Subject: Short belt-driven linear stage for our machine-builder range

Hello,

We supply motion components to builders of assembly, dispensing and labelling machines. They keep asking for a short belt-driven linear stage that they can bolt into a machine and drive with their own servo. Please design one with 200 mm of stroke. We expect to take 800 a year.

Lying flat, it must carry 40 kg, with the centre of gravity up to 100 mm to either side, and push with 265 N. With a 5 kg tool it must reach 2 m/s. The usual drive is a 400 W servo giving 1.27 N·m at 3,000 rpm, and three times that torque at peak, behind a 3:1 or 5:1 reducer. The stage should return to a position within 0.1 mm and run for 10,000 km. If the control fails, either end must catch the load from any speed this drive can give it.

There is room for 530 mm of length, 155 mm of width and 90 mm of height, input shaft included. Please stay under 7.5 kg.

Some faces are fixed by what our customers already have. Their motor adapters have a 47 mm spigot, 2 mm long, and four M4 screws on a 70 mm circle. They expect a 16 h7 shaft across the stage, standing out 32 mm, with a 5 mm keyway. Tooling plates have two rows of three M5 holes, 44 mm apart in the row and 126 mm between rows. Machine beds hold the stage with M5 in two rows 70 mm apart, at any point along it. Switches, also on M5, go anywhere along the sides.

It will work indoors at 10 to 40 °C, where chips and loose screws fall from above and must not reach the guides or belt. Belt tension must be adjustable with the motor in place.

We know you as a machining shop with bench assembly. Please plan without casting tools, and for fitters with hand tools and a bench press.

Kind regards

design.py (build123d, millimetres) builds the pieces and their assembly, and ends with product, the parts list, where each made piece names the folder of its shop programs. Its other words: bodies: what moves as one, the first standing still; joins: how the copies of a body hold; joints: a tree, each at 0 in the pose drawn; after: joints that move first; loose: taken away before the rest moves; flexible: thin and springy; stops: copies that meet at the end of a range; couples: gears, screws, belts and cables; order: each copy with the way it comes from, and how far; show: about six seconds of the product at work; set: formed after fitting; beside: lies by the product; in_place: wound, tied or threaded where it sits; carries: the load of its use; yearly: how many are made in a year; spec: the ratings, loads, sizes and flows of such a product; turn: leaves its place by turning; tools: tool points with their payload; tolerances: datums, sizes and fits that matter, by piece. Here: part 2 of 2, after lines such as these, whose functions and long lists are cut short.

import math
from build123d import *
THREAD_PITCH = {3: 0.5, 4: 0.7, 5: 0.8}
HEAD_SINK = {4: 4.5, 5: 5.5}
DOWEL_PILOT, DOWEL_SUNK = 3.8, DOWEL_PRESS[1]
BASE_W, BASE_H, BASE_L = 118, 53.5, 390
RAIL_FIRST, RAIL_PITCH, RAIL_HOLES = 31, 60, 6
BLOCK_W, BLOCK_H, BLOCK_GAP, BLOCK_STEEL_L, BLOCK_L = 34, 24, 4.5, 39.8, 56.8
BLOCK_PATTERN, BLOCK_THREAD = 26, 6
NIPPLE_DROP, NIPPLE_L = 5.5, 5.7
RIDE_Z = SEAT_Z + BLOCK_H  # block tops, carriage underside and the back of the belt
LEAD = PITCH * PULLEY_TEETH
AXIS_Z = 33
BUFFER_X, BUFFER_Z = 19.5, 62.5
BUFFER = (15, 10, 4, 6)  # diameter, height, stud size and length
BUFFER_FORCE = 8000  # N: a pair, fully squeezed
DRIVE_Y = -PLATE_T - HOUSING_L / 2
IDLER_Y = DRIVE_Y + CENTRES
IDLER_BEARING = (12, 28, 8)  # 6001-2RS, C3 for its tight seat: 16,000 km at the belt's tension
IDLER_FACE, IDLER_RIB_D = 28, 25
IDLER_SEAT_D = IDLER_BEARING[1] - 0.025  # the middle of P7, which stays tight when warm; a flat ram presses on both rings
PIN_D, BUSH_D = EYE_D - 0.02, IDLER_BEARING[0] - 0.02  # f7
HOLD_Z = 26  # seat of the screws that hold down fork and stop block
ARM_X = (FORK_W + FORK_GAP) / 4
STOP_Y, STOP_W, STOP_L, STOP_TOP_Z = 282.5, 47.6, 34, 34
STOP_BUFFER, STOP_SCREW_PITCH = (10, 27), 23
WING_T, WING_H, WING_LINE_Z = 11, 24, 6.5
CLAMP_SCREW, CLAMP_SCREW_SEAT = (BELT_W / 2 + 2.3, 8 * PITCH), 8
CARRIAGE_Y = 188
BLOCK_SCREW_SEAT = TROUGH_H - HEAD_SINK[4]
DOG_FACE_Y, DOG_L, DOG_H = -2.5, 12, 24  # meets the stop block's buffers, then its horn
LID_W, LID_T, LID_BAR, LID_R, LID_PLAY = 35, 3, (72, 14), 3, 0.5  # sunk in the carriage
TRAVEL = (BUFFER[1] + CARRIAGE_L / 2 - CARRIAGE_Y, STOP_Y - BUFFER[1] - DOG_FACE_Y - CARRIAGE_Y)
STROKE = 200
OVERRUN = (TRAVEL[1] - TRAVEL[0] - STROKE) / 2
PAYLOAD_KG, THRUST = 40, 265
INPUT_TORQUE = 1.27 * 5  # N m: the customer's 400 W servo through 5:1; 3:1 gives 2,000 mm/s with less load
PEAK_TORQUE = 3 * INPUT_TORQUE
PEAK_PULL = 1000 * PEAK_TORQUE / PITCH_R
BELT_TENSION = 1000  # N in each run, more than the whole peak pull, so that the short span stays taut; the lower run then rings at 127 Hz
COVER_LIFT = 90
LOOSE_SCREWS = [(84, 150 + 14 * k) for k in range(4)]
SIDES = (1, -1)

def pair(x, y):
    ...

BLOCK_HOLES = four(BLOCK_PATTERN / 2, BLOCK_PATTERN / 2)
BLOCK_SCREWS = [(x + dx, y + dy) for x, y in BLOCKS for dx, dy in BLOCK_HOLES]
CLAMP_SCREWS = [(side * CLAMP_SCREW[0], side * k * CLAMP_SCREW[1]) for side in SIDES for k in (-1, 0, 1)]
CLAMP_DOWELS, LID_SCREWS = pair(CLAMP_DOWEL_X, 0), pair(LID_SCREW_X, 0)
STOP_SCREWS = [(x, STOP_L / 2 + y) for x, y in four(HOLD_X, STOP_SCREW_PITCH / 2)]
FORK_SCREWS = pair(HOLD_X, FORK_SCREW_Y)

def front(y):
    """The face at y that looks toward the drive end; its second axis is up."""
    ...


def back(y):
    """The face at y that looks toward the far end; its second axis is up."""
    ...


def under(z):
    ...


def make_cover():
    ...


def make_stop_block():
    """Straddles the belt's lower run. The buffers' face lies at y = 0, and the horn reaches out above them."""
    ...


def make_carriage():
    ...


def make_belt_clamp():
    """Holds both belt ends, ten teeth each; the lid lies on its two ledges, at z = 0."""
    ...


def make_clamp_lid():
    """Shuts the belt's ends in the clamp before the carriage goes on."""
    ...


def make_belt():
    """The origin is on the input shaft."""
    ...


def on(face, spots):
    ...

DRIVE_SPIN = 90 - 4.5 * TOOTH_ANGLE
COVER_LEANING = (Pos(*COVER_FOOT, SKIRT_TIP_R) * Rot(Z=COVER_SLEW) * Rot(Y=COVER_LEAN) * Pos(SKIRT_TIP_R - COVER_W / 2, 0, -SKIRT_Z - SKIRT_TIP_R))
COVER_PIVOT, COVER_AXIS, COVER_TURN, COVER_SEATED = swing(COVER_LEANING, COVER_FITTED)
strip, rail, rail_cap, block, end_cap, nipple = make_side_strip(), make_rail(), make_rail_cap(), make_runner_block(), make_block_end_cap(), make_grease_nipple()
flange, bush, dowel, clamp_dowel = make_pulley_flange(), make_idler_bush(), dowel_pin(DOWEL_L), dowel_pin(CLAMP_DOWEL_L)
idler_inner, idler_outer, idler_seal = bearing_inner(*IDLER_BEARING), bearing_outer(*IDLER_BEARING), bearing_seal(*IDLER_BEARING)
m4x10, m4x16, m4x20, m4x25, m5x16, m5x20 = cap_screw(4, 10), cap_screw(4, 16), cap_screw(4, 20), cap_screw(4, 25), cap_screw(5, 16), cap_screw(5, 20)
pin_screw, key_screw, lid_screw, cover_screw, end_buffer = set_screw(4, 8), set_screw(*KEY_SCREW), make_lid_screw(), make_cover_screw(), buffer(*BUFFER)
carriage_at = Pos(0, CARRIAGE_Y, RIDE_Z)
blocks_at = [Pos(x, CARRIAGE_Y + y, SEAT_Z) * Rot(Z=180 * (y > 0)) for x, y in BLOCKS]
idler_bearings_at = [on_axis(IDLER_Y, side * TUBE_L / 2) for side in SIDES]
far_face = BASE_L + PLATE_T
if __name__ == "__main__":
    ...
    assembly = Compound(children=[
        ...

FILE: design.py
        *[place * idler_inner for place in idler_bearings_at],  # Idler bearing inner
        *[place * idler_outer for place in idler_bearings_at],  # Idler bearing outer
        *[place * face.location * idler_seal for place in idler_bearings_at for face in (Plane.XY, under(IDLER_BEARING[2]))],  # Idler bearing seal
        *[place * pin_screw for place in on(under(AXIS_Z - PIN_D / 2 - 8), pair(ARM_X, -IDLER_Y))],  # Pin screw
        *[place * m5x20 for place in on(back(far_face - HEAD_SINK[5]), pair(ARM_X, AXIS_Z))],  # Tension screw
        *[Pos(x, IDLER_Y + y, HOLD_Z) * m4x25 for x, y in FORK_SCREWS],  # Fork screw
        Location((0, STOP_Y, 0)) * make_stop_block(),  # Stop block-1
        *[Pos(x, STOP_Y + y, HOLD_Z) * m4x25 for x, y in STOP_SCREWS],  # Stop screw
        *[place * end_buffer for place in on(front(STOP_Y), pair(*STOP_BUFFER))],  # Far buffer
        Location((0, DRIVE_Y, AXIS_Z)) * make_belt(),  # Belt-1
        carriage_at * make_carriage(),  # Carriage-1
        carriage_at * make_belt_clamp(),  # Belt clamp-1
        carriage_at * make_clamp_lid(),  # Clamp lid-1
        *[carriage_at * Pos(x, y, LID_T) * lid_screw for x, y in LID_SCREWS],  # Lid screw
        *[carriage_at * Pos(x, y, -DOWEL_SUNK) * clamp_dowel for x, y in CLAMP_DOWELS],  # Clamp dowel
        *[place * block for place in blocks_at],  # Runner block
        *[place * Rot(Z=turn) * end_cap for place in blocks_at for turn in (0, 180)],  # Block end cap
        *[place * front(-BLOCK_L / 2).location * Pos(0, BLOCK_H - NIPPLE_DROP) * nipple for place in blocks_at],  # Grease nipple
        *[carriage_at * Pos(x, y, BLOCK_SCREW_SEAT) * m4x10 for x, y in BLOCK_SCREWS],  # Block screw
        *[carriage_at * Pos(x, y, CLAMP_SCREW_SEAT) * m4x20 for x, y in CLAMP_SCREWS],  # Clamp screw
        COVER_LEANING * make_cover(),  # Cover-1
        *[place * Pos(Z=-2.2) * cover_screw for place in on(under(0), [(x, -y) for x, y in LOOSE_SCREWS])],  # Cover screw
    ])


def copies(name, first, last=None):
    """The copies first to last of a piece, or its first so many."""
    return [f"{name}-{k}" for k in (range(first, last + 1) if last else range(1, first + 1))]


def made(folder, material, finish):
    return {"folder": folder, "material": material, "finish": finish}


def stud(d, height, size, length):
    return [{"male": True, "d": size, "pitch": THREAD_PITCH[size], "from": [0, 0, 0], "to": [0, 0, -length]}]


def put(*names, way=None, travel=0):
    return {"put": list(names), "from": way, "travel": travel} if way else {"put": list(names)}


def bearing(place, k):
    return [f"{place} bearing inner-{k}", f"{place} bearing outer-{k}", *copies(f"{place} bearing seal", 2 * k - 1, 2 * k)]


RIGHT, LEFT, FAR, NEAR, ABOVE, BELOW = [1, 0, 0], [-1, 0, 0], [0, 1, 0], [0, -1, 0], [0, 0, 1], [0, 0, -1]
KEY_SIDE = [0, math.cos(math.radians(DRIVE_SPIN)), math.sin(math.radians(DRIVE_SPIN))]
GUIDE = "linear guide HIWIN EGH15CA, two runner blocks on a rail EGR15U x 343"
BEARING_6303, BEARING_6203, BEARING_6001 = "ball bearing 6303-2RS 17 x 47 x 14", "ball bearing 6203-2RS 17 x 40 x 12", "ball bearing 6001-2RS C3 12 x 28 x 8"
END_BUFFER = {"bought": "polyurethane buffer 15 x 10, 90 Shore A, with steel stud M4 x 6", "material": "TPU", "finish": "black rubber", "grams": 4, "threads": stud(*BUFFER)}
ANODISED = "aluminium"
TO_DRIVE_END, TO_FAR_END = (TRAVEL[0] + OVERRUN) * 360 / LEAD, (TRAVEL[1] - OVERRUN) * 360 / LEAD

product = {
    "name": "Belt-driven linear stage, 200 mm stroke",
    "yearly": 800,
    "pieces": {
        "Base": made("base", "aluminium 6063-T6", ANODISED),
        "Side strip": made("side_strip", "PVC", "#5fa596 plastic"),
        "Cover": made("cover", "aluminium 6063-T6", ANODISED),
        "Drive plate": made("drive_plate", "aluminium 6061-T6", ANODISED),
        "Far plate": made("far_plate", "aluminium 6061-T6", ANODISED),
        "Drive housing": made("drive_housing", "aluminium 6061-T6", ANODISED),
        "Input shaft": made("input_shaft", "steel C45", "steel"),
        "Drive pulley": {**made("drive_pulley", "aluminium 6061-T6", "aluminium"), "set": True},
        "Pulley flange": made("pulley_flange", "aluminium 6061-T6", "aluminium"),
        "Drive spacer": made("drive_spacer", "free-cutting steel 11SMnPb30", "blackened steel"),
        "Idler fork": made("idler_fork", "aluminium 6061-T6", ANODISED),
        "Idler pulley": made("idler_pulley", "aluminium 6061-T6", ANODISED),
        "Idler pin": made("idler_pin", "steel C45", "steel"),
        "Idler tube": made("idler_tube", "free-cutting steel 11SMnPb30", "blackened steel"),
        "Idler bush": made("idler_bush", "free-cutting steel 11SMnPb30", "blackened steel"),
        "Carriage": made("carriage", "aluminium 6063-T6", ANODISED),
        "Belt clamp": made("belt_clamp", "aluminium 6061-T6", ANODISED),
        "Clamp lid": made("clamp_lid", "mild steel S235", "zinc steel"),
        "Stop block": made("stop_block", "aluminium 6061-T6", ANODISED),
        "Belt": {"bought": "timing belt HTD 5M x 25, polyurethane with steel cords, 915 long", "material": "TPU", "finish": "white plastic", "grams": 90},
        "Rail": {"bought": GUIDE, "material": "bearing steel 100Cr6", "finish": "steel", "grams": 424},
        "Runner block": {"bought": GUIDE, "material": "bearing steel 100Cr6", "finish": "steel", "grams": 136,
                         "threads": [{"male": False, "d": 4, "pitch": THREAD_PITCH[4], "from": [x, y, BLOCK_H], "to": [x, y, BLOCK_H - BLOCK_THREAD]} for x, y in BLOCK_HOLES]},
        "Block end cap": {"bought": GUIDE, "material": "acetal (POM)", "finish": "black plastic", "grams": 6},
        "Grease nipple": {"bought": GUIDE, "material": "brass C360", "finish": "nickel", "grams": 1},
        "Rail cap": {"bought": "rail hole cap C4", "material": "acetal (POM)", "finish": "#1f9a5e plastic", "grams": 0.1},
        "Drive bearing inner": {"bought": BEARING_6303, "material": "bearing steel 100Cr6", "finish": "steel", "grams": 30},
        "Drive bearing outer": {"bought": BEARING_6303, "material": "bearing steel 100Cr6", "finish": "steel", "grams": 82},
        "Drive bearing seal": {"bought": BEARING_6303, "material": "rubber NBR", "finish": "black rubber", "grams": 1.5},
        "Blind bearing inner": {"bought": BEARING_6203, "material": "bearing steel 100Cr6", "finish": "steel", "grams": 19},
        "Blind bearing outer": {"bought": BEARING_6203, "material": "bearing steel 100Cr6", "finish": "steel", "grams": 45},
        "Blind bearing seal": {"bought": BEARING_6203, "material": "rubber NBR", "finish": "black rubber", "grams": 1},
        "Idler bearing inner": {"bought": BEARING_6001, "material": "bearing steel 100Cr6", "finish": "steel", "grams": 6},
        "Idler bearing outer": {"bought": BEARING_6001, "material": "bearing steel 100Cr6", "finish": "steel", "grams": 15},
        "Idler bearing seal": {"bought": BEARING_6001, "material": "rubber NBR", "finish": "black rubber", "grams": 0.4},
        "Wave washer": {"bought": "bearing preload wave washer 39.5 x 34 x 0.5, 3 high when free", "material": "spring steel", "finish": "blackened steel", "grams": 1.2, "flexible": True},
        "Circlip": {"bought": "internal circlip DIN 472 47 x 1.75", "material": "spring steel", "finish": "blackened steel", "grams": 7, "flexible": True},
        "Key": {"bought": "parallel key DIN 6885 A 6 x 6 x 25", "material": "steel C45", "finish": "steel", "grams": 7},
        "Buffer": END_BUFFER,
        "Far buffer": END_BUFFER,
        "Dowel": {"bought": "ISO2338 4x12"},
        "Clamp dowel": {"bought": "ISO2338 4x16"},
        "Rail screw": {"bought": "ISO4762 M4x16", "finish": "blackened steel"},
        "Plate screw": {"bought": "ISO4762 M4x16", "finish": "blackened steel"},  # grade 12.9, for the buffers' push
        "Clamp screw": {"bought": "ISO4762 M4x20", "finish": "blackened steel"},
        "Cover screw": {"bought": "ISO7380 M4x10", "finish": "stainless steel"},
        "Block screw": {"bought": "ISO4762 M4x10", "finish": "stainless steel"},
        "Housing screw": {"bought": "ISO4762 M5x16", "finish": "blackened steel"},
        "Tension screw": {"bought": "ISO4762 M5x20", "finish": "blackened steel"},
        "Fork screw": {"bought": "ISO4762 M4x25", "finish": "blackened steel"},
        "Stop screw": {"bought": "ISO4762 M4x25", "finish": "blackened steel"},
        "Lid screw": {"bought": "ISO10642 M3x10", "finish": "blackened steel"},
        "Key screw": {"bought": "ISO4026 M3x4", "finish": "blackened steel"},
        "Pin screw": {"bought": "ISO4026 M4x8", "finish": "blackened steel"},
    },
    "bodies": {
        "frame": ["Base-1"],
        "carriage": ["Carriage-1", "Belt clamp-1", "Clamp lid-1", *copies("Lid screw", 2), *copies("Clamp dowel", 2),
                     *copies("Runner block", 4), *copies("Block end cap", 8), *copies("Grease nipple", 4), *copies("Block screw", 16), *copies("Clamp screw", 6)],
        "input shaft": ["Input shaft-1", "Key-1", "Drive pulley-1", *copies("Key screw", 2), *copies("Pulley flange", 2), "Drive spacer-1", "Drive bearing inner-1", "Blind bearing inner-1"],
        "idler": ["Idler pulley-1", *copies("Idler bearing outer", 2), *copies("Idler bearing seal", 4)],
        "cover": ["Cover-1"],
    },
    "joins": [
        *[[f"Rail cap-{k + 1}", f"Rail-{k // RAIL_HOLES + 1}", "press"] for k in range(2 * RAIL_HOLES)],
        *[[name, "Base-1", "press"] for name in copies("Dowel", 4)],
        *[[name, "Drive housing-1", "press"] for name in copies("Dowel", 5, 6)],
        *[[name, "Stop block-1", "press"] for name in copies("Dowel", 7, 8)],
        *[[name, "Belt clamp-1", "press"] for name in copies("Clamp dowel", 2)],
        *[["Drive pulley-1", name, "stake"] for name in copies("Pulley flange", 2)],
        *[[name, "Input shaft-1", "press"] for name in ("Drive bearing inner-1", "Blind bearing inner-1")],
        *[[name, "Idler pulley-1", "press"] for name in copies("Idler bearing outer", 2)],
    ],
    "joints": [
        {"name": "travel", "type": "slide", "on": "frame", "moves": "carriage", "at": [0, CARRIAGE_Y, RIDE_Z], "axis": [0, 1, 0], "range": list(TRAVEL)},
        {"name": "input", "type": "hinge", "on": "frame", "moves": "input shaft", "at": [0, DRIVE_Y, AXIS_Z], "axis": [-1, 0, 0], "range": [end * 360 / LEAD for end in TRAVEL]},
        {"name": "idler", "type": "hinge", "on": "frame", "moves": "idler", "at": [0, IDLER_Y, AXIS_Z], "axis": [-1, 0, 0]},
        {"name": "cover", "type": "turn-slide", "on": "frame", "moves": "cover", "at": COVER_PIVOT, "axis": [0, 0, 1], "about": COVER_AXIS,
         "range": {"slide": [0, COVER_LIFT], "turn": [0, COVER_TURN]}, "after": {"cover.slide": COVER_LIFT}, "loose": True},
    ],
    # Sold as a bare axis: motor, brake, encoder, limit switches and their cables are the customer's.
    "couples": [
        {"follows": "travel", "drive": "input", "ratio": LEAD / 360, "between": ["Belt clamp-1", "Drive pulley-1"], "belt": "Belt-1"},
        {"follows": "idler", "drive": "input", "between": ["Idler pulley-1", "Drive pulley-1"], "belt": "Belt-1"},
    ],
    "stops": [{"joint": "travel", "at": TRAVEL[0], "between": ["Carriage-1", "Buffer-1"]},
              {"joint": "travel", "at": TRAVEL[1], "between": ["Belt clamp-1", "Far buffer-1"]}],
    "tools": [{"on": "Carriage-1", "at": [0, CARRIAGE_Y, RIDE_Z + WING_H], "payload_kg": PAYLOAD_KG}],
    "order": [
        put("Base-1"),
        put(*copies("Side strip", 2), way=NEAR, travel=BASE_L),
        put(*copies("Dowel", 2), way=NEAR, travel=15),
        put(*copies("Dowel", 3, 4), way=FAR, travel=15),
        put(*copies("Rail", 2), way=ABOVE, travel=40),
        put(*copies("Rail screw", 12), way=ABOVE, travel=40),
        put(*copies("Rail cap", 12), way=ABOVE, travel=20),
        *[put(f"Runner block-{k}", *copies("Block end cap", 2 * k - 1, 2 * k), f"Grease nipple-{k}", way=NEAR, travel=270) for k in range(1, 5)],
        {"group": "pulley", "steps": [
            put("Drive pulley-1"),
            put("Pulley flange-1", way=RIGHT, travel=10),
            put("Pulley flange-2", way=LEFT, travel=10)]},
        {"group": "cartridge", "steps": [
            put("Input shaft-1"),
            put("Key-1", way=KEY_SIDE, travel=10),
            put("@pulley", way=LEFT, travel=55),
            put("Drive spacer-1", way=LEFT, travel=25),
            put(*bearing("Blind", 1), way=LEFT, travel=20),
            put(*bearing("Drive", 1), way=RIGHT, travel=60),
            put(*copies("Key screw", 2), way=KEY_SIDE, travel=15)]},
        {"group": "head", "steps": [
            put("Drive housing-1"),
            put(*copies("Dowel", 5, 6), way=FAR, travel=15),
            put("Wave washer-1", way=RIGHT, travel=80),
            put("@cartridge", way=RIGHT, travel=80),
            put("Circlip-1", way=RIGHT, travel=45),
            put("Drive plate-1", way=FAR, travel=20),
            put(*copies("Housing screw", 4), way=FAR, travel=25),
            put(*copies("Buffer", 2), way=FAR, travel=15)]},
        put("@head", way=NEAR, travel=30),
        put(*copies("Plate screw", 4), way=NEAR, travel=25),
        {"group": "stop", "steps": [
            put("Stop block-1"),
            put(*copies("Dowel", 7, 8), way=BELOW, travel=15),
            put(*copies("Far buffer", 2), way=NEAR, travel=15)]},
        put("@stop", way=ABOVE, travel=55),
        put(*copies("Stop screw", 4), way=ABOVE, travel=55),
        {"group": "idler", "steps": [
            put("Idler pulley-1"),
            put(*bearing("Idler", 1), way=RIGHT, travel=15),
            put("Idler tube-1", way=LEFT, travel=30),
            put(*bearing("Idler", 2), way=LEFT, travel=15),
            put("Idler bush-1", way=RIGHT, travel=15),
            put("Idler bush-2", way=LEFT, travel=15)]},
        {"group": "tensioner", "steps": [
            put("Idler fork-1"),
            put("@idler", way=ABOVE, travel=45),
            put("Idler pin-1", way=RIGHT, travel=55),
            put(*copies("Pin screw", 2), way=BELOW, travel=25)]},
        put("@tensioner", way=ABOVE, travel=55),
        {"group": "clamp", "steps": [
            put("Belt clamp-1"),
            put(*copies("Clamp dowel", 2), way=ABOVE, travel=15)]},
        put("@clamp", way=ABOVE, travel=45),
        # From the open far end the belt is pushed along the floor into the head, where turning the shaft draws it round the pulley.
        # Its tail is folded over the idler, and both ends are laid in the open clamp.
        {"put": ["Belt-1"], "in_place": "threaded"},
        put("Clamp lid-1", way=ABOVE, travel=15),
        put(*copies("Lid screw", 2), way=ABOVE, travel=15),
        put("Carriage-1", way=ABOVE, travel=30),
        put(*copies("Clamp screw", 6), way=ABOVE, travel=30),
        put(*copies("Block screw", 16), way=ABOVE, travel=30),
        put("Far plate-1", way=FAR, travel=20),
        put(*copies("Plate screw", 5, 8), way=FAR, travel=25),
        put(*copies("Tension screw", 2), way=FAR, travel=30),
        put(*copies("Fork screw", 2), way=ABOVE, travel=55),
        put(*copies("Cover screw", 4), way=ABOVE, travel=20),
        put("Cover-1", way=ABOVE, travel=COVER_LIFT),
    ],
    "beside": copies("Cover screw", 4),
    "show": [{"move": {"cover.slide": COVER_LIFT}, "seconds": 0.6}, {"move": {"cover.turn": COVER_TURN}, "seconds": 0.6},
             {"move": {"input": TO_DRIVE_END}, "seconds": 0.8}, {"move": {"input": TO_FAR_END}, "seconds": 1.2},
             {"move": {"cover.slide": COVER_SEATED}, "seconds": 0.6},
             {"move": {"input": TO_DRIVE_END}, "seconds": 1.2}, {"move": {"input": 0}, "seconds": 0.8}],
    "carries": [{"on": ["Carriage-1"], "newtons": 10 * PAYLOAD_KG}],
    "tolerances": {"Idler pulley": {"features": [{"at": [IDLER_SEAT_D / 2, 0, side * (IDLER_FACE - IDLER_BEARING[2]) / 2], "size": "JS7"} for side in SIDES]}},
    "spec": {"grams": 6000,
             "work": [{"drive": "input", "by": "motor", "out": "travel", "travel": STROKE, "newtons": THRUST, "rated": 1000 * INPUT_TORQUE}],
             "loads": [{"joint": "input", "newton_metres": PEAK_TORQUE}, {"on": "Idler pin-1", "newtons": 2 * BELT_TENSION + PEAK_PULL, "way": NEAR},
                       {"on": "Belt clamp-1", "newtons": BUFFER_FORCE, "way": NEAR, "at": [0, CARRIAGE_Y + DOG_FACE_Y, STOP_BUFFER[1]]},
                       {"on": "Stop block-1", "newtons": BUFFER_FORCE, "way": FAR, "at": [0, STOP_Y, STOP_BUFFER[1]]},
                       {"on": "Drive plate-1", "newtons": BUFFER_FORCE, "way": NEAR, "at": [0, 0, BUFFER_Z]}],
             "mates": [["Drive housing-1", "PCD 70"]]},
}
